**Kick-off: battery hexacopter for crop spraying**

State agriculture departments are tendering for sprayer drones to lend to village cooperatives, so that nobody has to walk through wet pesticide with a knapsack. We will bid with a six-rotor spraying aircraft and plan on 500 a year. It is a middle-priced product: tenders compare prices, but a grounded aircraft in spraying season loses us the next one.

What it must do:

- Carry 10 litres of spray, 10.5 kg when filled to the brim, and treat a strip at least 3 m wide from 1.5 m above the crop.
- Fly 12 minutes on a charge while the tank empties, at a mean draw of 3,000 W.
- Run on 44.4 V. The depots already have chargers for 6-cell lithium packs.
- Keep a 1,400 mm wheelbase, motor to motor, to suit the depots' test stands.
- Take off at 25 kg or less, where the lighter licence class ends. If that clashes with the full 10 litres, the litres come first; tell me the excess.
- Pack without tools into 850 x 850 mm of cargo floor, 750 mm high, with nothing taken off except liquid.
- Fill from an open bucket, through an opening of at least 90 mm.
- Survive a 3 g landing with a full tank, and a person leaning on the end of an arm with 100 N.
- Stand pesticide mist, field dust and a hose-down every evening, to IPX6.

Cooperative mechanics will repair it with hex keys and a screwdriver. A motor or a broken arm must be replaceable at the depot.

We are a metal and plastics workshop with hand assembly. We cannot make carbon laminate, and our moulds for hollow plastic goods cannot hold metal inserts. Plan around both.

The designer's answer:

## What 10 litres asks of six rotors

I budget 17.5 kg dry with batteries. A first sum of the pieces comes to 18.7 kg, so I size the lift for 29 kg: 29 x 9.81 / 6 = 47 N a rotor in hover, taken as 48 N. The load cases are:

- 120 N of thrust on one rotor, 426 mm outside the fold: 51 N m, upward.
- 100 N from a hand on a pod's nose, 472 mm outside the fold: 47 N m, downward.
- 445 N on the tank in a 3 g landing, with liquid and packs.

The 25 kg class clashes with the payload. After 10.5 kg of liquid and 4.1 kg of packs, 10.4 kg would remain for six drives and an airframe without carbon. The litres win, as the brief says.

## Layout: propellers, hub and fold

| Choice | Option | Result |
|---|---|---|
| Propeller | 560 mm | Ideal hover power rises by 17%, to a mean of about 3.5 kW. Rejected |
| | 760 mm | Neighbouring rotors are 700 mm apart, so the discs overlap by 60 mm in plan, only 37 mm apart in height. Rejected |
| | **656 mm** | 44 mm between tips |
| Hub | Six radial tubes | They fill the centre, and the electronics need another storey. Rejected |
| | **Two stacked triangles** | A clear circle of 230 mm inside the struts |
| Fold | Upward | Thrust opens the joint: 51 N m / 48 mm = 1.1 kN on the latch in flight. Rejected |
| | **Downward** | Thrust closes the joint on a solid pad |

Two triangles in one plane would cut through each other. Stacked with a 2 mm plate between them, they put alternate arms 37 mm higher.

## Arms that thrust holds shut

The arm tube is 30 x 27 mm aluminium. At the socket's mouth, 120 N x 371 mm / 912 mm³ = 49 MPa, well below the 240 MPa yield of 6061-T6.

The fold pin lies 25 mm under the tube's axis. Thrust presses the arm socket's milled pad on the fork with 51 N m / 39 mm = 1.3 kN. The latch holds only the arm's weight, landing shocks and the hand: 47 N m / 48 mm = 1.0 kN, or 70 MPa in its 3 mm pin in double shear. The hook's face is an eccentric, so its spring draws the arm home without play. Disc springs on the fold pin brake the arm's fall, and a heel stops it at 90 degrees. A nut on the pin would need a 10 mm spanner, so an M4 screw in the pin's end presses the springs through a thick washer: 1.2 kN / 8.8 mm² = 137 MPa. Turned 0.3 of a turn past first contact, it squeezes them by 0.2 mm.

## Direct drive and folding blades

| | Needed | Available |
|---|---|---|
| Hover, full tank | 1.43 N m at 4,000 rpm | 1.65 N m rated |
| Full thrust, about 115 N | 3.4 N m at 6,200 rpm | 3.4 N m peak |
| Speed | 6,200 rpm | 180 rpm/V x 44.4 V = 7,990 rpm unloaded |

No reducer is needed: the supply current limit holds a rotor to 80 N, or 2.4 N m. Six rotors can give about 690 N against 285 N of weight; the current limit that spares the packs' fuses leaves about 480 N. Thrust leaves the 6 mm shaft through a clip under the lower of two sealed 696 bearings.

At 6,200 rpm a blade pulls with about 3 kN. Its 8 mm pin is therefore held in the hub below and in a plate above. Held in the hub only, it would pry at a seat 4.35 mm long: 6 x 3 kN x 8.7 mm / (8 mm x 4.35² mm²) = about 1,000 MPa at the seat's edge, far above the yield of aluminium. Alternate rotors have blades of opposite hand, so that their torques cancel.

## Tank, packs and landing gear

Flight energy is 3,000 W x 0.2 h = 600 Wh, or 13.5 Ah. Two 6-cell 16 Ah packs in series leave 15% in hand, or 12% at 3,110 W. They lie on the tank between two lips, under one strap.

The tank is one hollow moulding with a 3 mm wall. As our mould holds no inserts, it forms thirteen blind pockets, and brass inserts go in hot afterwards. Only the filler and sump pierce the wall. Slotted clamps and tray holes take up the scatter in the moulding's size.

The legs are 20 x 17 mm tube, splayed by 21 degrees. At 3 g each carries 29 x 9.81 x 3 / 4 = 213 N. With skids free to slide, 213 N x 185 mm / 375 mm³ = 105 MPa, and twice that if one skid lands first: 210 MPa, against a yield of 240 MPa.

## Materials and processes at 500 aircraft a year

Arm pieces come in thousands and pay for dies; single pieces mostly do not.

| Pieces | Material | Process | What it asks of the shape |
|---|---|---|---|
| Hub plates, deck, tube clamps | 6061-T6 | Laser cut | Flat profiles |
| Struts, arms, legs, skids | 6061-T6 | Sawn, drilled | Straight tube |
| Forks | A356 | Gravity die cast | Sand core where three passages meet |
| Arm sockets, pods, leg sockets | A380 | Pressure die cast | Draft; seats milled |
| Bells, stator carriers | 6061-T6 | Turned | Round, two chuckings |
| Latches, propeller hubs | 7075-T6 | Milled | Flat bar |
| Fold and blade pins, shafts | 420 stainless | Turned, hardened, ground | Stepped diameters |
| Blades | PA6-GF30 | Injection moulded | Gate in the eye, no weld line across it |
| Tank | HDPE | Rotationally moulded | Even wall, blind pockets |
| Canopy, deck lid | ASA | Vacuum formed | Open underside |
| Bushes; flat seals | EPDM; foam | Moulded; die cut | Squeeze in the seat |

Bought: stators, magnet rings, bearings, speed controllers, packs, flight electronics, pump, flow meter, push-in fittings and nozzles.

## Keeping spray out and leads in

The power board and the avionics stand inside two round walls, one above the other, each closed by a foam ring squeezed from 5 to 3.4 mm. The leads leave through slit rubber bushes, and the battery plugs into a sealed socket. Two 4 mm wires and one signal lead then run inside strut, fork and arm to a keyed plug in the pod, with slack for folding. The compass sits low in a front leg, away from the heavy currents.

Liquid runs from the sump through a 12 mm hose to the pump, on through the flow meter in 8 mm hose, and along three arms in 6 mm hose. Ten litres in 12 minutes needs 0.83 l/min; the pump gives 5 l/min. Each lance hangs on a rubber sleeve that gives way in a knock.

## Building and repairing it

1. Assemble each triangle on the bench. Draw two corners back to admit the last fork, then push all three home.
2. Clamp the upper triangle to the hub plate, then the lower one between it and the lower plate, which brings its board and wall.
3. Fit legs and tank, then the arms with their finished pods.
4. Close the walls round the leads; fit avionics, lid and lances, and test with water.
5. Add canopy, propellers and packs.

Six screws open a pod. The motor's 8 x 21 mm plug passes a 9 x 22 mm window, so the motor comes off whole. Hex keys also free an arm tube from its socket and pod, and the socket from its fork, once the leads and any hose are off. Loose nuts on the legs and the manifold stay would each need a spanner to hold them. Ribs about 7.3 mm apart hold the legs' 7 mm nuts, and 5.8 mm pockets the stay's 5.5 mm ones, so a hex key in the screw is enough.

## Check against the brief

| Target | Verdict |
|---|---|
| 10 litres | Met: 10.5 to the brim, and 10.5 x 0.985³ = 10.0 in a tank moulded 1.5% small |
| 3 m strip | To be tested. One 110 degree fan covers 4.3 m at 1.5 m, before downwash |
| 12 minutes at 3,000 W | To be tested; estimated hover draw falls from 4,000 to 2,100 W. With the pump's 60 W the mean is about 3,110 W, 4% over, so the pieces must come down toward the 17.5 kg budget |
| 44.4 V, 1,400 mm wheelbase | Met: 2 x 22.2 V, 2 x 700 mm |
| 25 kg at take-off | Missed: 28 kg on budget, about 29 kg by the sum of pieces, an excess of 3 to 4 kg |
| 850 x 850 x 750 mm packed, no tools | Met: about 731 x 670 x 647 mm |
| 90 mm filler | Met: 104 mm |
| 3 g landing; 100 N on an arm | Stresses worked above; to be tested, as are the four inserts that hold up the tank, at 445 N / 4 = 111 N each: larger ones if they creep in warm HDPE |
| IPX6, pesticide, dust | To be tested: drains that let the jet in need baffles, and plastics, rubber or motors that suffer from spray mix or dust need another material or a shield |
| Depot repair | Met for motors and arms: hex keys alone free a motor, an arm tube, an arm socket or a front leg. A rear leg, and the manifold stay that slides off one, also need a cable tie cut and a new one fitted, unless releasable ties replace them. Spare pumps must come with their fittings on, which take spanners. Whether the fold screw's locking patch keeps the disc springs pressed has to be tested |
| 500 a year | Processes chosen for it |
| Middle price | Not costed; parts, dies and labour must be priced before we bid |

Trade-offs and open points:

- The full 10 litres cost the licence class. On the 17.5 kg budget, 25 kg allows 7.5 kg of liquid; by the sum of pieces, 6.3 kg.
- Hover with a full tank leaves only 13% of the rated motor torque in hand. If the windings overheat in a hot-day hover, the stator must grow.
- The lances hang under both side arms and one rear arm, so the spray pattern is uneven from left to right and needs measuring. A fourth lance under the other rear arm, with a four-way branch, would even it.
- Full throttle would draw about 360 A through 250 A slow fuses, and a fuse that blows in flight drops the aircraft. The workshop therefore sets each speed controller, spares included, to limit its supply current to 35 A, 210 A in all, and releases no aircraft without this setting; it leaves 690 N x (210 / 360)^(2/3) = 480 N of thrust, 1.7 times the weight.

design.py (build123d, millimetres) builds the pieces and their assembly, and ends with product, the parts list, where each made piece names the folder of its shop programs. Its other words: bodies: what moves as one, the first standing still; joins: how the copies of a body hold; joints: a tree, each at 0 in the pose drawn; stops: copies that meet at the end of a range; springs: their two ends; cables: drawn only; order: each copy with the way it comes from, and how far; show: about six seconds of the product at work; carries: the load of its use; yearly: how many are made in a year; spec: the ratings, loads, sizes and flows of such a product; drives: what moves each axis; tools: tool points with their payload; balances: it walks, flies, swims or balances. Part 1 of 4:

FILE: design.py
"""Six-rotor crop-spraying drone. The filler cap is at the front (-y); arm 1 points to +x, the others follow anticlockwise."""
import functools
import math

from build123d import *


# Airframe: two stacked triangles of struts, with a folding arm at each corner
ROTOR_R = 700
LOW, STEP = 567, 37  # height of the lower tubes, and the rise to the upper ones
PLATE = 2
TUBE, TUBE_WALL = 30, 1.5
TUBE_SEAT = TUBE + 0.1  # the pinch screws take up the play
APEX_R, FORK_ANGLE = 260, 30
SADDLE = (STEP - PLATE) / 2  # from a tube's axis to the plate beside it
HUB_TOP, HUB_UNDER = LOW + STEP - SADDLE, LOW + SADDLE
LOWER_TOP, LOWER_UNDER = LOW - SADDLE, LOW - SADDLE - PLATE
SIDE = APEX_R * math.sin(math.radians(FORK_ANGLE))  # from the centre to a side of a triangle
HALF_SIDE = APEX_R * math.cos(math.radians(FORK_ANGLE))
HUB_FLAT, HUB_OPENING, LOWER_FLAT, LOWER_NOTCH, NOTCH_HALF = 162, 156, 154, 113, 28  # the plates' openings
STRUT_L, STRUT_SEAT, STRUT_WINDOW = 392, 29, 18  # one tube to a side, which ends this far from each apex
BAY_D, BAY_WALL, DRAIN_AT, DRAIN_D = 220, 2, (0, -100), 3  # a wall round the power board and one round the deck; the drain also vents the barometer
WALL_SEAL, WALL_SEAL_W, WALL_SEAL_GAP = 5, 5, 3.4  # a foam ring on each wall, squeezed by 32%
LID_POST, LID_POST_R, LID_WALL, LID_SKIRT, LID_BORE = 40, 102.5, 1.7, 8, 224
BAY_H, DECK_WALL_H = 2 * SADDLE - WALL_SEAL_GAP, LID_POST - WALL_SEAL_GAP
ARM_WIRE, SIGNAL_WIRE, WIRE_PITCH, SENSOR_WIRE, PHASE_WIRE = 4, 2, 4.5, 2.5, 3.2  # over their insulation
WALL_BUSH_L, BUNG_L, SEAL_GRIP = 13.5, 12, 0.3  # the rubber plugs are squeezed by 10 to 20% where they seal
CLAMP_AT, CLAMP_W, CLAMP_T, CLAMP_SCREW, CLAMP_GAP, CLAMP_ARCH, CLAMP_R, CAP_HOLE = 97, 46, 10, 19, 0.25, 20, 18, 9
M3_CLEAR, M4_CLEAR = 3.4, 4.5
DRAFT, BLEND, PRESS = 1.5, 1, 0.02

# Fold: fork, arm socket and latch
SLEEVE, PASSAGE, CAST_BORE, CORE_PRINT = 35, 27, 29.2, 14
FORK_L, FORK_NOSE, FORK_STOCK, FORK_PEG = 57, 14, 1, 45
FOLD_R = APEX_R + FORK_NOSE
FOLD_DROP, KNUCKLE, FOLD_RANGE = 25, 7.5, 90
HEEL, HEEL_BACK, STOP_FROM, STOP_TO = 15, 4, 9.5, 19  # from the pin: the tongue's heel, and the pad under the fork on which it lands
FOLD_PIN, FOLD_JOURNAL, PIN_STEP, PIN_HEAD, PIN_HEAD_H, PIN_FLAT, PIN_END, PIN_TAPPED = 6, 5.98, 9, 15, 3, 5, 13.8, 7.5  # f7 in the bushes
BUSH_D, BUSH_L, BUSH_FLANGE, BUSH_FLANGE_T = 8, 4.5, 13, 1  # in an H7 housing
DRAG_D, DRAG_BORE, DRAG_T, DRAG_FREE, DRAG_SQUEEZE, DRAG_WASHER = 12.5, 6.2, 0.7, 1, 0.2, 0.5  # two nested discs press with 1.2 kN, for a drag of 2.6 N m
TONGUE, CHEEK, DIE_STOCK, PIN_LEDGE, PIN_FLOAT, SLOT_CORNER = 8, 7, 0.1, 2.5, 0.3, 3
FOLD_FACE = TONGUE / 2 + BUSH_FLANGE_T  # the pin's step draws the tongue against the cheek at -y
NUT_FACE, HEAD_FACE, PIN_STEP_FIT = -FOLD_FACE - CHEEK, FOLD_FACE + PIN_FLOAT + CHEEK, PIN_STEP - 0.03
KNUCKLE_TOP, KNUCKLE_FOOT, SLOT_ROOF, LEDGE_ROOF = KNUCKLE - FOLD_DROP, -KNUCKLE - FOLD_DROP, KNUCKLE + 0.3 - FOLD_DROP, PIN_FLAT + 0.15 - FOLD_DROP
PINCH_DROP, PINCH_L, PINCH_W, PINCH_BACK, PINCH_BLEND, PINCH_SCREW_L = 20, 9, 16, 7, 2, 16  # the screws are tightened to 1 N m
SLIT, SLIT_EYE, FORK_SLIT_L, SOCKET_SLIT_L = 2.4, 6, 38, 32  # long enough for the castings to close on a tube 0.1 under size
SOCKET_L, SOCKET_SEAT = 55, 5
SOCKET_PEG, PEG_PAD, PEG_PAD_D, PEG_HOLE = 28, 18.5, 7.5, 3.2  # the socket's locating screw
TOOTH_L, TOOTH_W, TOOTH_TOP, TOOTH_R, CATCH_FOOT = 9.5, 12, 26, 1.5, 19  # 35 MPa at its root with 100 N on the pod
BUTT_W, BUTT_STOCK, BUTT_RELIEF = 22, 0.4, 0.3  # the socket bears on a milled pad at the top of its butt, and stands clear elsewhere
HOOK_OFFSET, HOOK_TAKE_UP = 3, 4  # the hook is an eccentric with a self-locking rise of 6 degrees; 4 degrees either way take up 0.2
LATCH_X, LATCH_Z, LATCH_W, LATCH_PIN, LATCH_RANGE, LATCH_FLOOR = 19, 23.5, 12, 3, 11, 18.5
SPRING_X, SPRING_D, SPRING_WIRE, SPRING_L, SPRING_FREE, SPRING_FOOT = 13, 6.5, 0.8, 10, 14, 17.5  # 14 N, or 3.7 N at the thumb
LATCH_HOLE, SPRING_POCKET, LATCH_POCKET = LATCH_PIN + 0.1, SPRING_D + 0.5, SPRING_FOOT + 0.1 + SPRING_L - LATCH_Z
ARM_L, CLIP_R = 370, 442
ARM_START = FOLD_R + SOCKET_SEAT
CLIP_EYE, CLIP_W, CLIP_BORE, CLIP_WALL = 26, 6, TUBE - 0.8, 1.5

# Motor pod, about the motor's axis at the height of the tube
POD_D, POD_TOP, POD_DEEP, POD_WALL, POD_TAIL, POD_CLAMP_END = 76, 12, 18, 2.5, 70, 98
POD_TUBE_END = ROTOR_R - ARM_START - ARM_L
POD_NOSE_R, POD_NOSE_W, POD_NOSE_TOP, POD_FRONT = 47, 50, 8, 46.5  # the nose has a flat for the gate
POD_LUG_X, POD_LUG_Y, POD_LUG_TOP, POD_LUG_DEEP = (-88, -72), 21, 5, 7
POD_GASKET, POD_RELIEF = 1.5, 0.5  # each half stands back from the parting, so that the screws squeeze the tube, and the gasket by a third
POD_SPIGOT, POD_SPIGOT_H, POD_DRAINS, POD_DRAIN_D = 6, 1.5, [(42, 0), (-28, 14)], 2.5  # a drain at the lowest place, folded and in flight
WEEP_X, WEEP_D = -100, 3  # lets out what stands on the bung of a folded arm
POD_RIB_W, POD_RIB_H, POD_RIB_END = 45, 3.5, -30  # from the lugs to the motor's housing
POD_BOSSES, POD_BOSS_SEAT, POD_BOSS_HOLE = [(14, 22), (14, -22)], 10, 8.6
TOP_HALF, BOTTOM_HALF = (POD_TOP, POD_NOSE_TOP, 2.5, 8), (POD_DEEP, POD_DEEP - 2, 4, 9.6)  # height, height of the nose, edge radius, boss
POD_PEG_X, POD_PEG = -80, 4
POD_PAD, MOTOR_PCD, PILOT = 4.5, 30, 20
PHASE_X, PHASE_PITCH, PHASE_PLUG, PHASE_PLUG_L, PHASE_WINDOW, PHASE_SEAL_LIP = 25.5, 6.5, (8, 21), 9, (9, 22), 1  # the plug passes the window
PHASE_SOCKET, PHASE_LOOP, PHASE_LOOP_R, PHASE_LANE = (7, -5), (-14, 9), 14, 4  # the leads lie in a loop, long enough to be plugged in with the pod open
LANCE_X, LANCE_SCREWS, LANCE_PAD = -6, 28.4, 21.5
ESC_L, ESC_W, ESC_H, ESC_X, ESC_SCREW_X, ESC_TAPPED = 50, 32, 7, 4, 16, 5
ESC_PLUG, ESC_PLUG_L, ESC_PLUG_Z, ESC_SOCKET_L, PLUG_WALL, PLUG_ENTRY, PLUG_LEAD = (9, 17), 12, 5.5, 9, 1, 6, 0.6

# Outrunner motor 66 x 17, 24 slots and 28 poles
STATOR_D, STATOR_H, STATOR_BORE, STATOR_Z, SLOTS, POLES = 66, 17, 36, 17.5, 24, 28
SLOT_FROM, SLOT_TO, COIL_END = 21.5, 31.5, 2
CARRIER_D, CARRIER_FOOT, CARRIER_TOP, CARRIER_TAPPED = 38, 8, 32.5, 8
SHAFT, BEARING_D, BEARING_W, SHAFT_END, SHAFT_HEAD, SHAFT_HEAD_H = 6, 15, 5, 5.5, 9.98, 3
BEARING_SEAT, JOURNAL, SHAFT_SEAT = BEARING_D - 0.01, SHAFT - 0.015, SHAFT + PRESS  # the shaft slides through its bearings and is tight only in the bell
WAVE_D, WAVE_BORE, WAVE_T, WAVE_H = 8.8, 6.2, 0.15, 0.6
CLIP_GROOVE, CLIP_T = 4, 0.7
BELL_D, BELL_BORE, BELL_RIM, BELL_TOP, BELL_WEB, BELL_BOSS, BELL_BOSS_Z = 76, 73, 13, 40, 3, 30, 34
BELL_EDGE, BELL_HUB, BELL_HUB_Z, BELL_LEDGE = 2, 9, CARRIER_TOP + WAVE_H, BELL_BORE - 4
MAGNET_H, MAGNET_Z = 18, 17
PUTTY_W, PUTTY_H, PUTTY_ARC = 2.4, 2, 30  # a bead in each of two planes, up to 6 g mm, brings the bell to G6.3; size and angle differ from bell to bell

# Folding propeller
PROP_R, PIVOT_R, HUB_W, HUB_H, HUB_BLOCK, HUB_SCREW_R, HUB_PLATE, HUB_BORE = 328, 30, 22, 20, 14.8, 10.5, 4, 10
# A blade pulls with 3 kN at full speed: 60 MPa at the edge of its bushed eye, and 150 MPa in its pin, which is held at both ends
ROOT_T, ROOT_BOSS, ROOT_WEB, ROOT_R, ROOT_BORE, BLADE_EDGE = 12, 17.5, 5.5, 15, 10, 1
ROOT_FLAT, ROOT_L, ROOT_TIP = 12, 30, 7  # from the pivot: the root runs out into the blade
ROOT_CORE, ROOT_GATE = ROOT_BORE - 0.4, 2  # the eye is moulded with a skin across it
TIP_STOCK = 1  # blades are weighed for their moment, paired, and trimmed at the tip, 11 g mm to the mm, until a pair agrees within 1.5 g mm
PIVOT_D, PIVOT_JOURNAL, PIVOT_SEAT, PIVOT_HEAD, PIVOT_HEAD_H, PIVOT_SINK, PIVOT_RECESS, PIVOT_HOLE = 8, 7.98, 8 + PRESS, 10, 1.8, 2, 2, 8.5
WASHER_D, WASHER_BORE, WASHER_T = 16, 8.4, 0.5
DISC_BORE, DISC_T, DISC_FREE, DISC_GAP = 8.2, 0.4, 0.9, 0.65  # about 110 N on each blade's root
HUB_STEP = HUB_H - DISC_GAP - 2 * WASHER_T - ROOT_T
PIVOT_SEAT_L, PIVOT_L, PIVOT_HEAD_HOLE = HUB_STEP - PIVOT_SINK, HUB_H + PIVOT_RECESS - PIVOT_SINK, PIVOT_HEAD + 0.5
BLADE_Z = BELL_TOP + HUB_STEP + WASHER_T + ROOT_T / 2
# radius, leading edge, trailing edge, pitch angle, thickness
BLADE = [(43, 12.5, -12.5, 0, 5.2), (54, 14.5, -16.5, 7, 5), (70, 16.5, -27, 14, 4.7), (90, 18, -37, 16, 4.5), (120, 18, -36, 13.5, 4.3),
         (160, 17, -32, 10.5, 3.9), (215, 15.5, -25.5, 8, 3.2), (272, 13, -17.5, 6, 2.5), (PROP_R, 9.5, -7.5, 5, 1.8)]
PROP_ANGLES = (92, 96, 79, 89, 81, 93)  # to each arm

# Canopy: half width across flats, height above the hub plate
CANOPY_WALL, CANOPY_CORNER = 1.7, 24
CANOPY_DOT_Y, CANOPY_DOT = 96, 4  # a plugged hole on the rear ridge
CANOPY = [(155, 0), (148, 33.5), (127, 47.5), (26, 60.2)]
PETAL_AT, PETAL_R, PETAL_RIDGE, PETAL_TILT, PETAL_FALL, PETAL_DRAFT = (53, 62), 37, 52.6, 9, 6, 35  # sunk, each with a ridge along its middle
CANOPY_SCREW_R, CLINCH_HOLE = 159, 4.2  # the cover's own screws, in clinch nuts
BLISTER_D, BLISTER_H = 7.4, 2.1  # the rim stands clear over the frame's screw heads
ARCH_FROM, ARCH_TO, ARCH_TOP, ARCH_R, ARCH_FLOOR = 38, 88, 38, 16, 131

# Landing gear
LEG, LEG_WALL, LEG_Y, SPLAY, SKID_X, SKID_L, FOAM_D, FOAM_L, FOAM_END = 20, 1.5, 75, 21, 313, 570, 40, 175, 5
SKID_Z, FOAM_BORE = FOAM_D / 2, LEG - 0.6
LEG_RUN = (LOWER_UNDER - SKID_Z) / math.cos(math.radians(SPLAY))  # along the leg, from the lower plate to the skid's axis
LEG_TOP_X = SKID_X - LEG_RUN * math.sin(math.radians(SPLAY))
LEG_BORE, LEG_SLEEVE, LEG_SOCKET_L, LEG_FLANGE_L, LEG_FLANGE_T, LEG_SCREW_X, LEG_BOLT, LEG_STOCK = 20.2, 26, 48, 58, 7, 22, 34, 0.8
NUT_GAP, NUT_RIB, NUT_RIB_Y = 3.6, 2.6, (11, 15.5)  # ribs on either side of a leg bolt keep its nut from turning
TEE_D, TEE_FOOT, TEE_SHOULDER, TEE_SPIGOT, TEE_SPIGOT_L, TEE_SCREW, TEE_EDGE, TEE_TAPPED = 24, 14, 14, 16.75, 26, 28, 1.5, 1
LEG_L = 546
LEG_START = LEG_RUN - TEE_SHOULDER - LEG_L
TIE_RUN, TIE_W, TIE_T, LEAD_D = 120, 3.6, 1.2, 4  # a lead is tied down each rear leg
COMPASS_EXIT, COMPASS_HOLE, COMPASS_ANGLE, COMPASS_HOLE_Z = (108, -71), 8, -27, 8  # the compass is in a front leg, far from the heavy currents
COMPASS_SIZE, COMPASS_L, HOLDER_D, HOLDER_L, HOLDER_SCREW, HOLDER_INSERT, HOLDER_INSERT_L = (6, 12), 16, 16.6, 30, 7, 4, 5  # its holder is clocked and held by a screw through the leg
COMPASS_RUN = LEG_RUN - TEE_SHOULDER - TEE_SPIGOT_L - 1  # to the holder's foot
STAY_DROP, STAY_W, STAY_WALL, STAY_SLIT, STAY_EARS, STAY_EAR_L, STAY_RIM, STAY_POCKET = 55.5, 10, 3, 2, 9, 9, 2, (7, 5.8)  # the manifold's stay, below the lower plate

# Tank, in the frame of the whole aircraft
TANK_WALL, TANK_R, TANK_EDGE, TANK_DECK, TANK_KEEL, TANK_HALF = 3, 8, 6, 403, 270, 168
TANK_PLAN = [(82, -197), (TANK_HALF, -152), (TANK_HALF, 140), (100, 195)]  # the rear end
TANK_FRONT = [(60, TANK_KEEL), (TANK_HALF, 316), (TANK_HALF, 352), (128, TANK_DECK)]
TANK_SHOULDERS, SHOULDER_HALF = [(-100, 320), (-100, 402), (-124, 402), (-166, 372), (-170, 320)], 120
TANK_SIDE = [(-116, TANK_DECK), (-136, 357), (-197, 346), (-197, 286), (-125, TANK_KEEL), (160, TANK_KEEL), (195, 290), (195, 350), (122, TANK_DECK)]
FILLER_Y, NOSE_R, NOSE_TOP, NECK_D, NECK_TOP, NECK_BORE = -226, 69, 411, 118, 440, 104
NECK_HOLE, NECK_FLANGE, NECK_FLANGE_T, SPIN_PLAY = 110, 122, 2, 0.1
NECK_PITCH, THREAD_DEPTH, THREAD_TIP, THREAD_ANGLE, THREAD_RELIEF, THREAD_PLAY = 10, 2.5, 4.6, 30, 7, 0.5  # stub trapezoidal thread 118 x 10: two turns free the cap
NECK_TAPER = 0.4  # the crest narrows toward the mouth, so that the cap starts easily
NECK_ROOT, CAP_ROOT = NECK_D - 2 * THREAD_DEPTH, NECK_D + THREAD_PLAY
CAP_BORE = NECK_ROOT + THREAD_PLAY
NOSE_BACK, NOSE_SIDE = 130, [(-315, 414), (-199, 289), (-110, 289), (-110, 396), (-170, 426), (-315, 426)]
TANK_RIB, RIB_HALF = [(120, 284), (TANK_HALF + 3, 300), (TANK_HALF + 3, 358), (136, 398)], 40
RIB_PANEL, PANEL_HALF = [(155, 372), (175, 372), (175, 405), (142, 405), (143, 385.5)], 22  # sunk in the rib's slope
SUMP_Y, SUMP_D, SUMP_END, SUMP_BORE = -92, 44, 186, 28
LEDGE_Z, LEDGE_X, LEDGE_W, TAB_X, TAB_T, COLLAR_H = 329, 131, 48, 148, 4.5, 26
TANK_SLOT, TANK_SLOT_W, TANK_WASHER, TANK_WASHER_T, FOOT_HOLE = 10.5, 6.5, 12, 1.6, 5.5  # slots and wide holes take up 1.5% of scatter in the tank's size
PUMP_BAY_HALF, PUMP_BAY_Y, PUMP_BAY_END, PUMP_BAY_TOP = 80, -22, 168, 348  # a hollow under the tank's rear leaves it 10.5 litres to the brim
CHANNEL_W, CHANNEL_H = 34, 5  # for the strap, under the tray
CAP_D, CAP_H, CAP_WALL, CAP_FLUTES, CAP_VENT, CAP_LEAD, GASKET_SEAT, GASKET = 126, 29, 3, 10, 4, 2, 1.4, 3
CAP_CROWN, CAP_RANGE = 1.2, 900
OUTLET_FLOOR, OUTLET_EDGE, G_QUARTER, G_QUARTER_PITCH = 10, 2, 13.16, 1.337
FILLER_SEAL, SEAL_SQUEEZE = CAP_BORE + 0.4, 0.9  # the gasket sticks in its seat in the cap
INSERT_D, INSERT_L, INSERT_HOLE, INSERT_POCKET = 10.1, 8, 10, 9  # set hot in blind moulded pockets, so that the wall stays whole
TRAY_W, TRAY_L, TRAY_SCREWS = 256, 240, [(x, y) for y in (-100, 100) for x in (-114, 114)]
TRAY_Z, LIP_W, LIP_H, LIP_RELIEF = TANK_DECK, 190, 13, 4  # a lip before and behind the packs
PACK_W, PACK_L, PACK_H, PACK_X, STRAP_W, STRAP_T = 100, 206, 46, 52, 25, 2
GRIP_L, GRIP_W, GRIP_T, GRIP_Y, STRAP_LAP, LIP_Y = 200, 20, 1, 88, 90, PACK_L / 2 + 1
PACK_Z = TRAY_Z + PLATE + GRIP_T
PUMP_Y, PUMP_FEET, PUMP_AXIS = 100, [(x, y) for y in (-24, 4) for x in (-34, 34)], 27
PUMP_Z = PUMP_BAY_TOP
PUMP_PORT_Y, PUMP_HEAD, PUMP_TAPPED = 40, 50, 9  # both ports are G1/4
SUCTION, DELIVERY, PORT_THREAD = 12, 8, 7
FITTINGS = {SUCTION: (20, 19.8, 23, 8.5), DELIVERY: (16, 13.8, 18.5, 6)}  # by hose: across flats, body, height, bore
COLLAR_L, COLLAR_RIM = 7, 2.5  # a push-in fitting's release collar, and how far it stands out
METER_AT, METER_INLET, METER_OUTLET, METER_D, METER_CLIP_X = (160, 150), -24, 16, 14, -18
METER_SEAT_Z, METER_SEAT_D, METER_SPACER = 309, 18, 10  # it hangs in a clip from a flat under the tank
P_CLIP_W, P_CLIP_T, P_CLIP_REACH, P_CLIP_LEGS = 10, 1.2, 15, 2.6
METER_SCREW = (METER_AT[0] + METER_CLIP_X, METER_AT[1] - P_CLIP_REACH)
MANIFOLD_Y, MANIFOLD_D, MANIFOLD_GRIP = 150, 14, 8
ELBOW_DROP, ELBOW_REACH = 17.5, 30

# Lance, measured down from the arm's axis
LANCES = (0, 1, 3)
FOOT_T, STEM_D, STEM_L, RUBBER_D, RUBBER_BORE, RUBBER_L = 3, 11.7, 20, 18, 11.5, 53
BARB_D, BARB_L, BARBS = 13, 5, 3
RUBBER_TOP = LANCE_PAD + FOOT_T
INLET_TOP = RUBBER_TOP + RUBBER_L
INLET_L, PORT_DROP, PORT_ANGLE, PORT_L, PIPE_D, PIPE_WALL, PIPE_L, SPIGOT_L = 24, 13, 33, 34, 14, 2, 128, 16
UNION_AT, UNION_L, HOSE = 18, 40, 6
PORT_BOSS, PORT_BOSS_L, PORT_SEAT = 11.5, 16, 6.5
PORT_BORE, PORT_GROOVE, PORT_GROOVE_W, PORT_GROOVES = 3, 5, 2, (8, 11.5)  # the grooves key and seal the stem in its boss
NOZZLE_TOP = INLET_TOP + INLET_L + PIPE_L
VALVE_DROP, NOZZLE_SEAT, NOZZLE_SOCKET, PIPE_PITCH = 30, 64, 20, 1.5
SWIVEL_DROP, SWIVEL_D, SWIVEL_PLUG, SWIVEL_NECK, SWIVEL_RANGE = 9, 21, 15, 9, 90  # the nozzle swings in, so that the arms can fold

# Electrics in the hub
BOARD_D, BOARD_T, BOARD_POST, BOARD_POSTS = 128, 2.4, 8, [(x, y) for y in (-28, 28) for x in (-49, 49)]
BOARD_Z = LOWER_TOP + BOARD_POST
XT60_R, XT60_H, PLUG_H, XT60_PITCH, SIGNAL_R = 44, 16, 9, 7.2, 57
MAIN_SOCKET_Y, MAIN_PADS, SERVICE_HOLE, SERVICE_D = 92, [(11.5, 51), (-11.5, 51)], (-44, 82), 16
XT60, XT60_HOLE, MAIN_HOLE = (8.2, 15.6), 4.5, 7
GROMMET_PITCH, GROMMET_D, GROMMET_LIP = 5.4, 21, 2
PLUG_L, PLUG_BODY, PLUG_KEY, PLUG_NOSE, PLUG_POLE, MAIN_SCREW_X = 26, (34, 18), (28, 13), 14, 7.5, 23  # one keyed two-pole plug to a pack, and one to the hub
RIBBON_AT, PUMP_OUTLET, MODULE_OUTLET, METER_INPUT = (0, -20), (-14, 14), (14, 14), (3, 26)
DECK_W, DECK_L, DECK_POST, DECK_POSTS = 170, 124, 15, [(x, y) for y in (-45, 45) for x in (-78, 78)]
DECK_Z = HUB_TOP + DECK_POST
DECK_SLOTS, DECK_NOTCHES, DECK_NOTCH_R = [(0, 50), (-52, 38), (0, -52)], [(91, 0), (-40, 68), (-40, -68)], 12
RADIO_AT = (50, -43)  # clear of the flight controller's plugs
PAD_W, PAD_L, PAD_T, PAD_R = 42, 66, 3, 4

UP, DOWN = (Align.CENTER, Align.CENTER, Align.MIN), (Align.CENTER, Align.CENTER, Align.MAX)
ALONG_X, ALONG_Y = (0, 90, 0), (-90, 0, 0)  # turn z into +x, +y


def tan(angle):
    return math.tan(math.radians(angle))


def polar(r, angle):
    return r * math.cos(math.radians(angle)), r * math.sin(math.radians(angle))


def both_sides(half):
    """A closed outline from its right half."""
    return [*half, *[(-x, y) for x, y in reversed(half)]]


def outline(points):
    """A face within these corners, looking up."""
    turn = sum(a[0] * b[1] - b[0] * a[1] for a, b in zip(points, [*points[1:], points[0]]))
    return Face(Wire.make_polygon(points if turn > 0 else points[::-1]))


def turned(profile):
    """A solid of revolution about z, from (radius, z) corners."""
    return Solid.revolve(Plane.XZ * outline(profile), 360, Axis.Z)


def rod(d, start, end, d_end=None):
    """A cylinder, or a cone, between two points."""
    way = Vector(end) - Vector(start)
    base = Plane(start, z_dir=way)
    return Solid.make_cone(d / 2, d_end / 2, way.length, base) if d_end else Solid.make_cylinder(d / 2, way.length, base)


def drafted(points, z0, z1, angle=DRAFT):
    """A prism on a convex outline at z0 that narrows toward z1."""
    foot = outline(points)
    top = Face(foot.outer_wire().offset_2d(-abs(z1 - z0) * tan(angle), kind=Kind.INTERSECTION))
    corners = [min(top.vertices(), key=lambda v: math.dist((v.X, v.Y), p)) for p in points]
    a, b = [(x, y, z0) for x, y in points], [(v.X, v.Y, z1) for v in corners]
    sides = [[a[i - 1], a[i], b[i], b[i - 1]] for i in range(len(a))]
    return Solid(Shell([Face(Wire.make_polygon(f)) for f in (a, b, *sides)])).fix()


def oblong(x0, x1, width):
    return [(x0, -width / 2), (x1, -width / 2), (x1, width / 2), (x0, width / 2)]


def on_sides(sides, points):
    """Places on the hub, given as (out from the centre, along the strut) for each of these sides."""
    return [tuple(Vector(n, s).rotate(Axis.Z, 60 * j))[:2] for j in sides for n, s in points]


UPPER_SIDES, LOWER_SIDES = (0, 2, 4), (1, 3, 5)
INNER_SCREWS = [(SIDE - CLAMP_SCREW, s * CLAMP_AT) for s in (-1, 1)]
OUTER_SCREWS = [(SIDE + CLAMP_SCREW, s * CLAMP_AT) for s in (-1, 1)]
SEAT_SCREWS, BLISTERS = on_sides(LOWER_SIDES, INNER_SCREWS + OUTER_SCREWS), on_sides(LOWER_SIDES, OUTER_SCREWS)
CANOPY_SCREWS = on_sides(range(6), [(CANOPY_SCREW_R, 0)])
LID_POSTS = [polar(LID_POST_R, 30 + 60 * k) for k in range(6)]
ARM_BORES = [(ARM_WIRE, WIRE_PITCH), (ARM_WIRE, -WIRE_PITCH), (SIGNAL_WIRE, 0)]  # diameter, and place in the bundle
LEG_SCREWS = [(side * (LEG_TOP_X + x), y) for side in (1, -1) for y in (-LEG_Y, LEG_Y) for x in (-LEG_SCREW_X, LEG_SCREW_X)]
MAIN_SCREWS = [(x, MAIN_SOCKET_Y) for x in (-MAIN_SCREW_X, MAIN_SCREW_X)]
POD_LUG_SCREWS = [(x, y) for x in POD_LUG_X for y in (-POD_LUG_Y, POD_LUG_Y)]
MOTOR_SCREWS = [polar(MOTOR_PCD / 2, a) for a in (45, 135, 225, 315)]
PHASE_HOLES = [(PHASE_X, n * PHASE_PITCH) for n in (-1, 0, 1)]
ESC_SCREWS = [(ESC_X + s * ESC_SCREW_X, 0) for s in (-1, 1)]
LANCE_HOLES = [(LANCE_X, s * LANCE_SCREWS / 2) for s in (-1, 1)]
TAB_SCREWS = [(side * TAB_X, y) for side in (1, -1) for y in (-LEG_Y, LEG_Y)]
PUMP_SCREWS = [(-y, PUMP_Y + x) for x, y in PUMP_FEET]  # the pump lies across the tank
INSERT_SEATS = [(TRAY_SCREWS, TANK_DECK, -1), (TAB_SCREWS, LEDGE_Z, -1), (PUMP_SCREWS, PUMP_BAY_TOP, 1), ([METER_SCREW], METER_SEAT_Z, 1)]
COLLAR_Z = LEDGE_Z
COLLAR_RUN = (LOWER_UNDER - COLLAR_Z) / math.cos(math.radians(SPLAY))  # along the leg, to the tank clamp's underside
TAB_REACH = LEG_TOP_X + COLLAR_RUN * math.sin(math.radians(SPLAY)) - TAB_X
COLLAR_BOLT = 16
MANIFOLD_L, MANIFOLD_PORTS = 44, [polar(5.2, a) for a in (90, -30, 210)]


# ---------------------------------------------------------------- hub

def make_hub_plate():
    with BuildPart() as plate:
        with BuildSketch() as shape:
            RegularPolygon(HUB_FLAT, 6, major_radius=False, rotation=30)
            fillet(shape.vertices(), 20)
            with Locations(*on_sides(range(6), OUTER_SCREWS), *CANOPY_SCREWS):
                Circle(6)
            with Locations(*CANOPY_SCREWS):
                Circle(CLINCH_HOLE / 2, mode=Mode.SUBTRACT)
            Circle(HUB_OPENING / 2, mode=Mode.SUBTRACT)
            with PolarLocations(95, 6):  # finger windows, within the sealed walls
                RectangleRounded(20, 40, 8, mode=Mode.SUBTRACT)
            with Locations(*on_sides(range(6), INNER_SCREWS + OUTER_SCREWS), *DECK_POSTS, *LID_POSTS):
                Circle(M3_CLEAR / 2, mode=Mode.SUBTRACT)
        extrude(amount=PLATE)
    return plate.part


def make_lower_plate():
    reach, inner = CLAMP_AT + 8, SIDE - CLAMP_W / 2 - 4  # each lobe carries the whole of its two clamps
    corners = [p for j in LOWER_SIDES for p in on_sides([j], [(inner, -reach), (LOWER_FLAT, -reach), (LOWER_FLAT, reach), (inner, reach)])
               + on_sides([j + 1], [(LOWER_NOTCH, -NOTCH_HALF), (LOWER_NOTCH, NOTCH_HALF)])]
    with BuildPart() as plate:
        with BuildSketch() as shape:
            add(outline(corners))
            fillet(shape.vertices(), 5)
            with Locations((0, MAIN_SOCKET_Y)):
                RectangleRounded(*[size + 0.6 for size in PLUG_BODY], 3, mode=Mode.SUBTRACT)
            for place, d in ((SERVICE_HOLE, SERVICE_D), (COMPASS_EXIT, COMPASS_HOLE), (DRAIN_AT, DRAIN_D)):
                with Locations(place):
                    Circle(d / 2, mode=Mode.SUBTRACT)
            with Locations(*on_sides(LOWER_SIDES, INNER_SCREWS + OUTER_SCREWS), *BOARD_POSTS, *MAIN_SCREWS):
                Circle(M3_CLEAR / 2, mode=Mode.SUBTRACT)
            with Locations(*LEG_SCREWS):
                Circle(M4_CLEAR / 2, mode=Mode.SUBTRACT)
        extrude(amount=PLATE)
    return plate.part


BAY_HOLES = [*[(STRUT_WINDOW, 60 * j, SADDLE) for j in LOWER_SIDES], (COMPASS_HOLE, COMPASS_ANGLE, COMPASS_HOLE_Z)]  # diameter, angle, height
DECK_WALL_HOLES = [(STRUT_WINDOW, 60 * j, SADDLE) for j in UPPER_SIDES]


def round_wall(height, holes):
    with BuildPart() as wall:
        add(ring(BAY_D, BAY_D - 2 * BAY_WALL, height))
        for d, angle, z in holes:
            add(rod(d, (*polar(BAY_D / 2 - 5, angle), z), (*polar(BAY_D / 2 + 1, angle), z)), mode=Mode.SUBTRACT)
    return wall.part


def make_bay_wall():  # stands in sealant on the lower plate and keeps the spray off the power board
    return round_wall(BAY_H, BAY_HOLES)


def make_deck_wall():  # stands in sealant on the hub plate, round all its openings
    return round_wall(DECK_WALL_H, DECK_WALL_HOLES)


def make_wall_seal():  # self-adhesive closed-cell EPDM
    return ring(BAY_D - BAY_WALL + WALL_SEAL_W, BAY_D - BAY_WALL - WALL_SEAL_W, WALL_SEAL)


def lid_form(grow, skirt=LID_SKIRT):
    """The room under the lid, or grown by its wall its outside. The underside lies on z = 0."""
    r = LID_BORE / 2 + grow
    with BuildPart() as form:
        add(turned([(0, -skirt), (r + skirt * tan(5), -skirt), (r - grow * tan(5), grow), (0, grow)]))
        fillet(form.edges().group_by(Axis.Z)[-1], 1 + grow)
    return form.part


def make_deck_lid():  # plastic, so that the aerials see through it
    with BuildPart() as lid:
        add(lid_form(LID_WALL))
        add(lid_form(0), mode=Mode.SUBTRACT)
        with Locations(*LID_POSTS):
            Cylinder(M3_CLEAR / 2, LID_WALL, align=UP, mode=Mode.SUBTRACT)
    return lid.part


def make_deck():
    with BuildPart() as deck:
        with BuildSketch():
            RectangleRounded(DECK_W, DECK_L, 14)
            with Locations(*DECK_SLOTS):
                SlotOverall(30, 12, mode=Mode.SUBTRACT)
            with Locations((52, 42), (-52, -42)):
                SlotOverall(30, 16, mode=Mode.SUBTRACT)
            with Locations(*DECK_NOTCHES):  # the upper arms' leads rise here
                Circle(DECK_NOTCH_R, mode=Mode.SUBTRACT)
            with Locations(*DECK_POSTS):
                Circle(M3_CLEAR / 2, mode=Mode.SUBTRACT)
        extrude(amount=PLATE)
    return deck.part


def clamp_outline(height, corner):
    """Half a tube clamp, the tube's axis at the origin and its back toward +y."""
    with BuildSketch() as half:
        add(outline(both_sides([(CLAMP_W / 2, CLAMP_GAP), (CLAMP_W / 2, height)])))
        fillet(half.vertices().group_by(Axis.Y)[-1], corner)
        Circle(TUBE / 2, mode=Mode.SUBTRACT)
    return half.sketch


def clamp_half(height, corner, hole, depth):
    with BuildPart() as half:
        extrude(clamp_outline(height, corner), CLAMP_T / 2, both=True)
        for x in (-CLAMP_SCREW, CLAMP_SCREW):
            add(rod(hole, (x, 0, 0), (x, depth, 0)), mode=Mode.SUBTRACT)
    return half.part


def make_clamp_base():
    return clamp_half(SADDLE, 1, M3_CLEAR, SADDLE)


def make_lower_clamp_base():  # the same shape, painted
    return make_clamp_base()


def make_clamp_seat():  # tapped M3 from both ends
    return clamp_half(SADDLE, 1, 3, SADDLE)


def make_clamp_cap():  # tapped M3
    return clamp_half(CLAMP_ARCH, CLAMP_R, 3, CAP_HOLE)


def tube(d, wall, length, holes=()):
    """A tube along x from the origin. holes: (diameter, x, from, to), the last two as (y, z)."""
    with BuildPart() as piece:
        with BuildSketch(Plane.YZ):
            Circle(d / 2)
            Circle(d / 2 - wall, mode=Mode.SUBTRACT)
        extrude(amount=length)
        for hole, x, start, end in holes:
            add(rod(hole, (x, *start), (x, *end)), mode=Mode.SUBTRACT)
    return piece.part


STRUT_HOLES = [*[(PEG_HOLE, STRUT_L / 2 + s * (HALF_SIDE - FORK_PEG), (0, TUBE / 2), (0, 10)) for s in (-1, 1)], (STRUT_WINDOW, STRUT_L / 2, (TUBE / 2, 0), (6, 0))]
ARM_HOLES = [(PEG_HOLE, SOCKET_PEG - SOCKET_SEAT, (TUBE / 2, 0), (10, 0)), (POD_PEG + 0.1, ROTOR_R + POD_PEG_X - ARM_START, (0, TUBE / 2), (0, 10)),
             (WEEP_D, ROTOR_R + WEEP_X - ARM_START, (0, -TUBE / 2), (0, -10))]
LEG_HOLES = [*[(4.2, run - LEG_START, (LEG / 2, 0), (-LEG / 2, 0)) for run in (LEG_BOLT, COLLAR_RUN - COLLAR_BOLT)],
             *[(3.2, run - LEG_START, (0, -LEG / 2), (0, -5)) for run in (LEG_RUN - TEE_SCREW, COMPASS_RUN - HOLDER_SCREW)]]  # without a compass, the last is a drain
SKID_HOLES = [(3.2, SKID_L / 2 + s * LEG_Y, (0, -LEG / 2), (0, -5)) for s in (-1, 1)]


def make_strut():  # the window for an arm's leads lies on the neutral axis and faces the board
    return tube(TUBE, TUBE_WALL, STRUT_L, STRUT_HOLES)


def lead_bores(bores, z0, z1):
    return [rod(d, (x, 0, z0), (x, 0, z1)) for d, x in bores]


def slit_bush(hole, length, bores):
    """It is slit to each bore, and closes round the leads once their plugs have passed; its lip lies on z = 0. The slits are not drawn"""
    r = hole / 2
    with BuildPart() as bush:
        add(turned([(0, GROMMET_LIP), (r + 1.4, GROMMET_LIP), (r + 1.5, 0), (r + 2 * SEAL_GRIP, 0), (r + SEAL_GRIP, 1 - length), (r - 0.5, -length), (0, -length)]))
        add(lead_bores(bores, -length, GROMMET_LIP), mode=Mode.SUBTRACT)
    return bush.part


def make_wall_bush():  # seals the leads in a wall, and runs on into the strut
    return slit_bush(STRUT_WINDOW, WALL_BUSH_L, ARM_BORES)


def make_compass_bush():
    return slit_bush(COMPASS_HOLE, 5, [(SENSOR_WIRE, 0)])


def make_arm_bung():  # slit like the bushes; it shuts the tube before the pod
    r = TUBE / 2 - TUBE_WALL
    with BuildPart() as bung:
        add(turned([(0, 0), (r - 0.6, 0), (r + SEAL_GRIP, 1.5), (r + 3 * SEAL_GRIP, BUNG_L), (0, BUNG_L)]))
        add(lead_bores(ARM_BORES, 0, BUNG_L), mode=Mode.SUBTRACT)
    return bung.part


def petal(inset):
    """What a petal takes out of the crown; its ridge runs along x, through the origin."""
    r, spread = PETAL_R + inset / math.cos(math.radians(PETAL_DRAFT)), 8 * tan(PETAL_DRAFT)
    with BuildPart() as dish:
        Cone(r - spread, r + spread, 16)
        with BuildSketch(Plane.YZ):
            add(outline([(0, -inset), *both_sides([(50, -inset - 50 * tan(PETAL_FALL)), (50, -20)])]))
        extrude(amount=50, both=True, mode=Mode.SUBTRACT)
    return dish.part


def canopy_blister(grow):
    """It covers a screw's head, and runs back into the canopy's side, toward -x."""
    with BuildPart() as blister:
        with BuildSketch():
            with Locations((-BLISTER_D / 2, 0)):
                SlotCenterToCenter(BLISTER_D, BLISTER_D + 2 * grow)
        extrude(amount=BLISTER_H + grow, taper=10)
        fillet(blister.edges().group_by(Axis.Z)[-1], 0.8 + grow)
    return blister.part


def canopy_form(inset):
    """The canopy's outer shape, or with an inset the room under it."""
    slopes = [math.atan2(a0 - a1, z1 - z0) for (a0, z0), (a1, z1) in zip(CANOPY, CANOPY[1:])] + [math.pi / 2]
    dish, blister = petal(inset), canopy_blister(CANOPY_WALL - inset)
    with BuildPart() as form:
        for (flat, z), below, above in zip(CANOPY, [slopes[0], *slopes], slopes):
            mean, depth = (below + above) / 2, inset / math.cos((above - below) / 2)
            a, h = (flat - depth * math.cos(mean), z - depth * math.sin(mean)) if z else (flat - inset / math.cos(above), 0)
            with BuildSketch(Plane.XY.offset(h)) as level:
                RegularPolygon(a, 6, major_radius=False, rotation=30)
                fillet(level.vertices(), CANOPY_CORNER - inset)
        loft(ruled=True)
        fillet([e for group in form.edges().group_by(Axis.Z)[2:5:2] for e in group], 5 - inset)
        for x in (-PETAL_AT[0], PETAL_AT[0]):
            for y in (-PETAL_AT[1], PETAL_AT[1]):
                add(Pos(x, y, PETAL_RIDGE) * Rot(0, 0, math.degrees(math.atan2(y, x))) * Rot(0, PETAL_TILT, 0) * dish, mode=Mode.SUBTRACT)
        add([Pos(x, y, 0) * Rot(0, 0, 120 * round(math.degrees(math.atan2(y, x)) / 120)) * blister for x, y in BLISTERS])
    return form.part


def arch_outline(side):
    """An opening for a strut and its clamp, in a flat of the canopy: (along the flat, up)."""
    with BuildSketch() as arch:
        add(outline([(side * ARCH_FROM, -10), (side * ARCH_TO, -10), (side * ARCH_TO, ARCH_TOP), (side * ARCH_FROM, ARCH_TOP)]))
        fillet(arch.vertices().group_by(Axis.Y)[-1], ARCH_R)
    return arch.sketch


def ridge_place(y):
    """A place on the crown's rear ridge, square to it."""
    (y0, z0), (y1, z1) = [((flat - CANOPY_CORNER) / math.cos(math.pi / 6) + CANOPY_CORNER, z) for flat, z in CANOPY[-2:]]
    slope = (z1 - z0) / (y1 - y0)
    return Pos(0, y, z0 + slope * (y - y0)) * Rot(math.degrees(math.atan(slope)), 0, 0)


CANOPY_DOT_AT = ridge_place(CANOPY_DOT_Y)


def canopy_rim():
    with BuildSketch() as rim:
        RegularPolygon(HUB_FLAT + 1, 6, major_radius=False, rotation=30)
        fillet(rim.vertices(), 6)
    return rim.sketch


def make_canopy():
    with BuildPart() as canopy:
        extrude(canopy_rim(), CANOPY_WALL)
        add(canopy_form(0))
        add(canopy_form(CANOPY_WALL), mode=Mode.SUBTRACT)
        extrude(canopy_rim(), 70, mode=Mode.INTERSECT)
        for j in LOWER_SIDES:  # these flats face the upper forks
            for side in (-1, 1):
                extrude(Rot(0, 0, 60 * j) * (Plane.YZ.offset(ARCH_FLOOR) * arch_outline(side)), 50, mode=Mode.SUBTRACT)
        with Locations(*[(x, y, CANOPY_WALL) for x, y in CANOPY_SCREWS]):
            Cylinder(M3_CLEAR / 2, CANOPY_WALL, align=DOWN, mode=Mode.SUBTRACT)
        with Locations(CANOPY_DOT_AT):
            Cylinder(CANOPY_DOT / 2, 4 * CANOPY_WALL, mode=Mode.SUBTRACT)
    return canopy.part


def make_canopy_plug():  # the canopy's top is z = 0
    r = CANOPY_DOT / 2 + 0.15
    return turned([(0, 1), (2, 0.9), (3.2, 0), (r, 0), (r, -CANOPY_WALL - 0.2), (r + 0.5, -CANOPY_WALL - 0.2), (r - 0.8, -4.5), (0, -4.5)])


# ---------------------------------------------------------------- fold

def lugged_sleeve(start, end, x):
    """A sleeve along x, with the lug for its pinch screw under it."""
    half = PINCH_W / 2 + (PINCH_DROP - 12) * tan(1)
    with BuildPart() as sleeve:
        add(rod(SLEEVE, (start, 0, 0), (end, 0, 0)))
        with BuildPart() as lug:
            add(drafted(oblong(x - PINCH_L / 2, x + PINCH_L / 2, 2 * half), -12, -PINCH_DROP - PINCH_L / 2, 1))
            fillet(lug.edges().group_by(Axis.Z)[0].filter_by(Axis.Y), 4)
            fillet([e for e in lug.edges() if abs(e.center().Y) > 1 and e.center().Z < -13], 0.8)
        fillet(sleeve.edges(Select.NEW), PINCH_BLEND)
    return sleeve.part


def slit(end, length):
    """Runs back from a sleeve's mouth to a round eye, from which no crack starts."""
    eye, low, high = end - length + SLIT_EYE / 2, -PINCH_DROP - 6, -11
    return drafted(oblong(eye, end + 3, SLIT + 0.4), low, high, 1) + rod(SLIT_EYE + 0.6, (eye, 0, low), (eye, 0, high), SLIT_EYE - 0.2)


def pinch_holes(x):
    """Clear in the ear at +y, tapped M3 in the other."""
    return [rod(M3_CLEAR, (x, 0, -PINCH_DROP), (x, 9, -PINCH_DROP)), rod(3, (x, 0, -PINCH_DROP), (x, -9, -PINCH_DROP))]


def knuckle(x, back, y0, y1, web):
    """A hinge lug from y0 to y1 with its pin at x, and draft downward and toward its nose. web: its side view, from the nose's top round to its foot, as (toward the back, z)."""
    grow = (FOLD_DROP + KNUCKLE - 5) * tan(0.6)
    plan = [(x + back * u, y + s * (grow + u * tan(0.6))) for u, y, s in ((-10, y0, -1), (26, y0, -1), (26, y1, 1), (-10, y1, 1))]
    corners = [(x + back * u, z) for u, z in web]
    with BuildPart() as lug:
        add(drafted(plan, -5, -FOLD_DROP - HEEL - 1, 0.6))
        with BuildSketch(Plane.XZ):
            with BuildLine():
                Polyline(corners)
                RadiusArc(corners[-1], (x - back * KNUCKLE, -FOLD_DROP), back * KNUCKLE)
                RadiusArc((x - back * KNUCKLE, -FOLD_DROP), corners[0], back * KNUCKLE)
            make_face()
        extrude(amount=20, both=True, mode=Mode.INTERSECT)
    return lug.part


FORK_WEB = [(0, KNUCKLE_TOP), (0, -6), (STOP_TO + 1, -6), (STOP_TO, -FOLD_DROP + 1), (9, KNUCKLE_FOOT), (0, KNUCKLE_FOOT)]
SOCKET_WEB = [(0, KNUCKLE_TOP), (BUTT_RELIEF, KNUCKLE_TOP), (BUTT_RELIEF, -10), (17, -10), (15, -FOLD_DROP), (3, -FOLD_DROP - HEEL), (-HEEL_BACK, -FOLD_DROP - HEEL), (-HEEL_BACK, -FOLD_DROP - math.sqrt(KNUCKLE ** 2 - HEEL_BACK ** 2))]


def branch(side):
    """Turns +x into one of the fork's two sleeves."""
    return Rot(0, 0, 180 - side * FORK_ANGLE)


MITRE = Plane(origin=(0, 0, 0), z_dir=(*polar(1, -FORK_ANGLE / 2), 0))  # between the nose and the sleeve at +y


def elbow(nose, sleeve):
    """A solid along the fork's nose and one along a sleeve, mitred to each other and mirrored to a Y."""
    half = nose.split(MITRE, Keep.TOP).fuse((branch(1) * sleeve).split(MITRE, Keep.BOTTOM)).split(Plane.XZ, Keep.BOTTOM)
    return half.fuse(half.mirror(Plane.XZ)).clean()


def fork_core():
    """The passage for the leads, which runs on into the core's prints."""
    return elbow(rod(PASSAGE, (-10, 0, 0), (FORK_NOSE + CORE_PRINT, 0, 0)), rod(PASSAGE, (-10, 0, 0), (FORK_L + CORE_PRINT, 0, 0)))


def cast_seat(start, end):
    return rod(CAST_BORE - 2 * (end - start) * tan(0.7), (start, 0, 0), (end, 0, 0), CAST_BORE)


def peg_pad(x):
    """Gives a locating screw on top of a sleeve its length of thread."""
    return rod(PEG_PAD_D + 0.4, (x, 0, TUBE / 2), (x, 0, PEG_PAD + FORK_STOCK), PEG_PAD_D)


@functools.cache
def fork_blank():
    """What the die forms, without the sand core."""
    with BuildPart() as fork:
        with BuildPart(mode=Mode.PRIVATE) as sleeve:
            add([lugged_sleeve(-10, FORK_L + 2 * FORK_STOCK, FORK_L - PINCH_BACK), peg_pad(FORK_PEG)])
            for up in (1, -1):
                split(bisect_by=Plane((FORK_L + FORK_STOCK, 0, 0), z_dir=(-1, 0, -up * tan(DRAFT))))
        add(elbow(rod(SLEEVE, (-10, 0, 0), (FORK_NOSE + FORK_STOCK, 0, 0)), sleeve.part.solid()))
        add(knuckle(FORK_NOSE, -1, NUT_FACE - FORK_STOCK, HEAD_FACE + PIN_LEDGE, FORK_WEB))
        with BuildPart() as tooth:
            add(drafted(oblong(FORK_NOSE - TOOTH_L - FORK_STOCK - 0.2, FORK_NOSE + 2, TOOTH_W + 0.4), 14, TOOTH_TOP, 1))
            split(bisect_by=Plane.YZ.offset(FORK_NOSE + FORK_STOCK), keep=Keep.BOTTOM)
            chamfer(tooth.edges().group_by(Axis.Z)[-1].sort_by(Axis.X)[-1], 1 + FORK_STOCK)
        with BuildPart():  # a buttress behind the tooth, under the hook
            add(drafted(oblong(FORK_NOSE - TOOTH_L - 9, FORK_NOSE - 2, TOOTH_W), 14, CATCH_FOOT + FORK_STOCK, 1))
            split(bisect_by=Plane((FORK_NOSE - TOOTH_L, 0, CATCH_FOOT), z_dir=(tan(30), 0, -1)))
        add([branch(side) * slit(FORK_L, FORK_SLIT_L) for side in (1, -1)], mode=Mode.SUBTRACT)
    return fork.part


def fold_slot():
    """The room for the socket's tongue, milled from below; the floor of its shallow rear part stops the fold."""
    with BuildPart() as slot:
        with BuildSketch(Plane.XY.offset(SLOT_ROOF)):
            with Locations((FORK_NOSE - STOP_FROM, -FOLD_FACE)):
                RectangleRounded(30, 2 * FOLD_FACE + PIN_FLOAT, SLOT_CORNER, align=Align.MIN)
        extrude(amount=-20)
        with Locations((FORK_NOSE, -FOLD_FACE, HEEL_BACK - FOLD_DROP)):
            Box(STOP_TO + 2, 2 * FOLD_FACE + PIN_FLOAT, 20, align=(Align.MAX, Align.MIN, Align.MAX))
    return slot.part

def make_fork():
    across = lambda d, y0, y1: rod(d, (FORK_NOSE, y0, -FOLD_DROP), (FORK_NOSE, y1, -FOLD_DROP))
    with BuildPart() as fork:
        add(fork_blank())
        add([fork_core(), fold_slot()], mode=Mode.SUBTRACT)
        for side in (1, -1):
            seat = turned([(0, STRUT_SEAT), (TUBE_SEAT / 2, STRUT_SEAT), (TUBE_SEAT / 2, FORK_L - 0.5), (TUBE_SEAT / 2 + 0.5, FORK_L), (SLEEVE, FORK_L), (SLEEVE, FORK_L + 2), (0, FORK_L + 2)])
            peg = Pos(FORK_PEG, 0, 0) * turned([(0, 10), (1.5, 10), (1.5, PEG_PAD), (PEG_PAD_D, PEG_PAD), (PEG_PAD_D, PEG_PAD + 2), (0, PEG_PAD + 2)])  # M3
            add([branch(side) * cut for cut in (Rot(*ALONG_X) * seat, peg, *pinch_holes(FORK_L - PINCH_BACK))], mode=Mode.SUBTRACT)
        with Locations((FORK_NOSE, 0, SLOT_ROOF)):  # the face on which the arm bears
            Box(2, 2 * SLEEVE, 2 * SLEEVE, align=(Align.MIN, Align.CENTER, Align.MIN), mode=Mode.SUBTRACT)
        with Locations((FORK_NOSE - TOOTH_L, 0, CATCH_FOOT)):  # the face that the hook catches
            Box(3, 2 * TOOTH_W, TOOTH_TOP, align=(Align.MAX, Align.CENTER, Align.MIN), mode=Mode.SUBTRACT)
        fillet(fork.edges().group_by(Axis.Z)[-1].sort_by(Axis.X)[0], TOOTH_R)
        with Locations((FORK_NOSE, HEAD_FACE, LEDGE_ROOF)):  # leaves a ledge, which keeps the pin from turning
            Box(2 * STOP_TO + 4, 2 * PIN_LEDGE, 20, align=(Align.CENTER, Align.MIN, Align.MAX), mode=Mode.SUBTRACT)
        with Locations((FORK_NOSE, NUT_FACE, SLOT_ROOF)):  # the seat of the disc springs
            Box(2 * STOP_TO + 4, 2 * PIN_LEDGE, 20, align=(Align.CENTER, Align.MAX, Align.MAX), mode=Mode.SUBTRACT)
        add([across(FOLD_PIN, 0, NUT_FACE), across(PIN_STEP, 0, HEAD_FACE)], mode=Mode.SUBTRACT)
    return fork.part


def make_fold_pin():  # its step presses on the tongue's bush, its head stands clear of the fork, and its end is tapped M4; z runs from the middle of the tongue toward the head
    r, step, head, top = FOLD_JOURNAL / 2, PIN_STEP_FIT / 2, HEAD_FACE + PIN_FLOAT, HEAD_FACE + PIN_FLOAT + PIN_HEAD_H
    with BuildPart() as pin:
        add(turned([(0, PIN_TAPPED - PIN_END), (2, PIN_TAPPED - PIN_END), (2, -PIN_END), (r - 0.2, -PIN_END), (r, 0.2 - PIN_END), (r, FOLD_FACE), (step - 0.3, FOLD_FACE), (step, FOLD_FACE + 0.3), (step, head),
                    (PIN_HEAD / 2, head), (PIN_HEAD / 2, top - 0.5), (PIN_HEAD / 2 - 0.5, top), (0, top)]))
        with Locations((0, -PIN_FLAT, top)):
            Box(PIN_HEAD, PIN_HEAD, PIN_HEAD_H, align=(Align.CENTER, Align.MAX, Align.MAX), mode=Mode.SUBTRACT)
    return pin.part


def make_fold_bush():  # sold oversize, and H8 once pressed in; its flange lies on z = 0
    r, bore = BUSH_D / 2 + PRESS, FOLD_PIN / 2 + 0.005
    return turned([(bore, BUSH_FLANGE_T), (BUSH_FLANGE / 2, BUSH_FLANGE_T), (BUSH_FLANGE / 2, 0), (r, 0), (r, BUSH_FLANGE_T - BUSH_L + 0.4), (r - 0.3, BUSH_FLANGE_T - BUSH_L), (bore, BUSH_FLANGE_T - BUSH_L)])


def socket_core():
    return rod(PASSAGE + 0.3, (-BUTT_STOCK, 0, 0), (SOCKET_SEAT + 1, 0, 0), PASSAGE)


@functools.cache
def socket_casting():
    with BuildPart() as socket:
        add(lugged_sleeve(BUTT_RELIEF, SOCKET_L, SOCKET_L - PINCH_BACK))
        with BuildPart():  # the butt's pad
            add(rod(SLEEVE, (-BUTT_STOCK, 0, 0), (BUTT_RELIEF, 0, 0)))
            Box(SLEEVE, BUTT_W, SLEEVE, align=UP, mode=Mode.INTERSECT)
        with BuildPart() as ears:
            add(drafted(oblong(1.5, LATCH_X + 7, LATCH_W + 9), 10, LATCH_Z + 7))
            fillet(ears.edges().group_by(Axis.Z)[-1].filter_by(Axis.Y), 3)
            fillet([e for e in ears.edges() if abs(e.center().Y) > 1 and e.center().Z > 11], BLEND)
        fillet(socket.edges(Select.NEW), BLEND)
        add(drafted(oblong(-5, 40, LATCH_W + 1.4), LATCH_Z + 8, LATCH_FLOOR, 2), mode=Mode.SUBTRACT)
        add(knuckle(0, 1, -TONGUE / 2 - DIE_STOCK, TONGUE / 2 + DIE_STOCK, SOCKET_WEB))
        with BuildPart():  # gives the locating screw its length of thread
            add(rod(PEG_PAD_D, (SOCKET_PEG, TUBE / 2, 0), (SOCKET_PEG, PEG_PAD + 1, 0)))
            for up in (1, -1):
                split(bisect_by=Plane((SOCKET_PEG, PEG_PAD, 0), z_dir=(0, -1, -up * tan(DRAFT))))
        with Locations((LATCH_X + SPRING_X, 0, 14)):
            Cone(5.5, 5.2, LATCH_FLOOR - 14, align=UP)
        with Locations((LATCH_X + SPRING_X, 0, SPRING_FOOT + 0.1)):
            Cone(SPRING_POCKET / 2, SPRING_POCKET / 2 + 0.1, 2, align=UP, mode=Mode.SUBTRACT)
        add([socket_core(), cast_seat(SOCKET_SEAT + 0.4, SOCKET_L), slit(SOCKET_L, SOCKET_SLIT_L)], mode=Mode.SUBTRACT)
    return socket.part


def make_arm_socket():
    with BuildPart() as socket:
        add(socket_casting())
        seat = turned([(0, SOCKET_SEAT), (TUBE_SEAT / 2, SOCKET_SEAT), (TUBE_SEAT / 2, SOCKET_L - 0.5), (TUBE_SEAT / 2 + 0.5, SOCKET_L), (0, SOCKET_L)])
        add([Rot(*ALONG_X) * seat, *pinch_holes(SOCKET_L - PINCH_BACK)], mode=Mode.SUBTRACT)
        Box(2, SLEEVE, SLEEVE, align=(Align.MAX, Align.CENTER, Align.MIN), mode=Mode.SUBTRACT)  # the pad that bears on the fork
        add(rod(BUSH_D, (0, -TONGUE, -FOLD_DROP), (0, TONGUE, -FOLD_DROP)), mode=Mode.SUBTRACT)
        with Locations(*[(0, s * (TONGUE / 2 + 1), SLOT_ROOF - 0.5) for s in (1, -1)]):  # the tongue's sides are milled parallel
            Box(40, 2, 30, align=DOWN, mode=Mode.SUBTRACT)
        add(rod(LATCH_PIN - PRESS, (LATCH_X, -12, LATCH_Z), (LATCH_X, 12, LATCH_Z)), mode=Mode.SUBTRACT)
        add(rod(3, (SOCKET_PEG, 10, 0), (SOCKET_PEG, PEG_PAD + 1, 0)), mode=Mode.SUBTRACT)  # M3: keeps the tube from turning
    return socket.part


def latch_outline():
    """The see-saw hook from the side, about its pin. Its face is an arc about a point under the pin, so that it draws the arm home as the spring shuts it."""
    radius = math.hypot(LATCH_X + TOOTH_L - TOOTH_R, TOOTH_TOP - TOOTH_R - LATCH_Z + HOOK_OFFSET) + TOOTH_R
    tip, root = [(-math.sqrt(radius ** 2 - (z + HOOK_OFFSET) ** 2), z) for z in (-1.8, 5.8)]
    floor, front = LATCH_FLOOR - LATCH_Z + 16.5 * tan(HOOK_TAKE_UP), -radius - 5.8
    corners = [(root, 2.1), ((-16.5, root[1]), 2.1), ((-16.5, floor), 1), ((3, -4.3), 3), ((6.5, 1), 2.5), ((SOCKET_L - LATCH_X + 2, 1), 0),
               ((53, 2), 1), ((53, 5), 1), ((7, 7.2), 2.5), ((4, 9.5), 2), ((front, 9.5), 2), ((front, 4.5), 1), ((tip[0] - 1.2, tip[1]), 0.3), (tip, 0.3)]
    with BuildSketch() as side:
        with BuildLine():
            Polyline([p for p, _ in corners])
            RadiusArc(tip, root, radius)
        make_face()
        for p, r in corners:
            if r:
                fillet(side.vertices().sort_by_distance((*p, 0))[0], r)
    return side.sketch


def make_latch():
    with BuildPart() as latch:
        extrude(latch_outline(), LATCH_W / 2, both=True)
        Cylinder(LATCH_HOLE / 2, LATCH_W, mode=Mode.SUBTRACT)
        add(rod(SPRING_POCKET, (SPRING_X, 0, 0), (SPRING_X, LATCH_POCKET, 0)), mode=Mode.SUBTRACT)
    return latch.part


def make_latch_spring():
    with BuildPart() as spring:
        Cylinder(SPRING_D / 2, SPRING_L, align=UP)
        Cylinder(SPRING_D / 2 - SPRING_WIRE, SPRING_L, align=UP, mode=Mode.SUBTRACT)
    return spring.part


def make_arm_tube():
    return tube(TUBE, TUBE_WALL, ARM_L, ARM_HOLES)


def make_hose_clip():  # an open ring that springs onto the arm, with an eye for the hose; free, it is smaller than the tube
    with BuildPart() as clip:
        with BuildSketch():
            Circle(CLIP_BORE / 2 + CLIP_WALL)
            with Locations((0, -CLIP_EYE)):
                Circle(HOSE / 2 + 1.8)
                Circle(HOSE / 2 + 0.3, mode=Mode.SUBTRACT)
            with Locations((0, -TUBE / 2)):
                Rectangle(CLIP_WALL, CLIP_EYE - TUBE / 2 - HOSE / 2 - 1, align=(Align.CENTER, Align.MAX))
            Circle(CLIP_BORE / 2, mode=Mode.SUBTRACT)
            with Locations((0, TUBE / 2)):
                Rectangle(4, 6, mode=Mode.SUBTRACT)
        extrude(amount=CLIP_W / 2, both=True)
    return clip.part
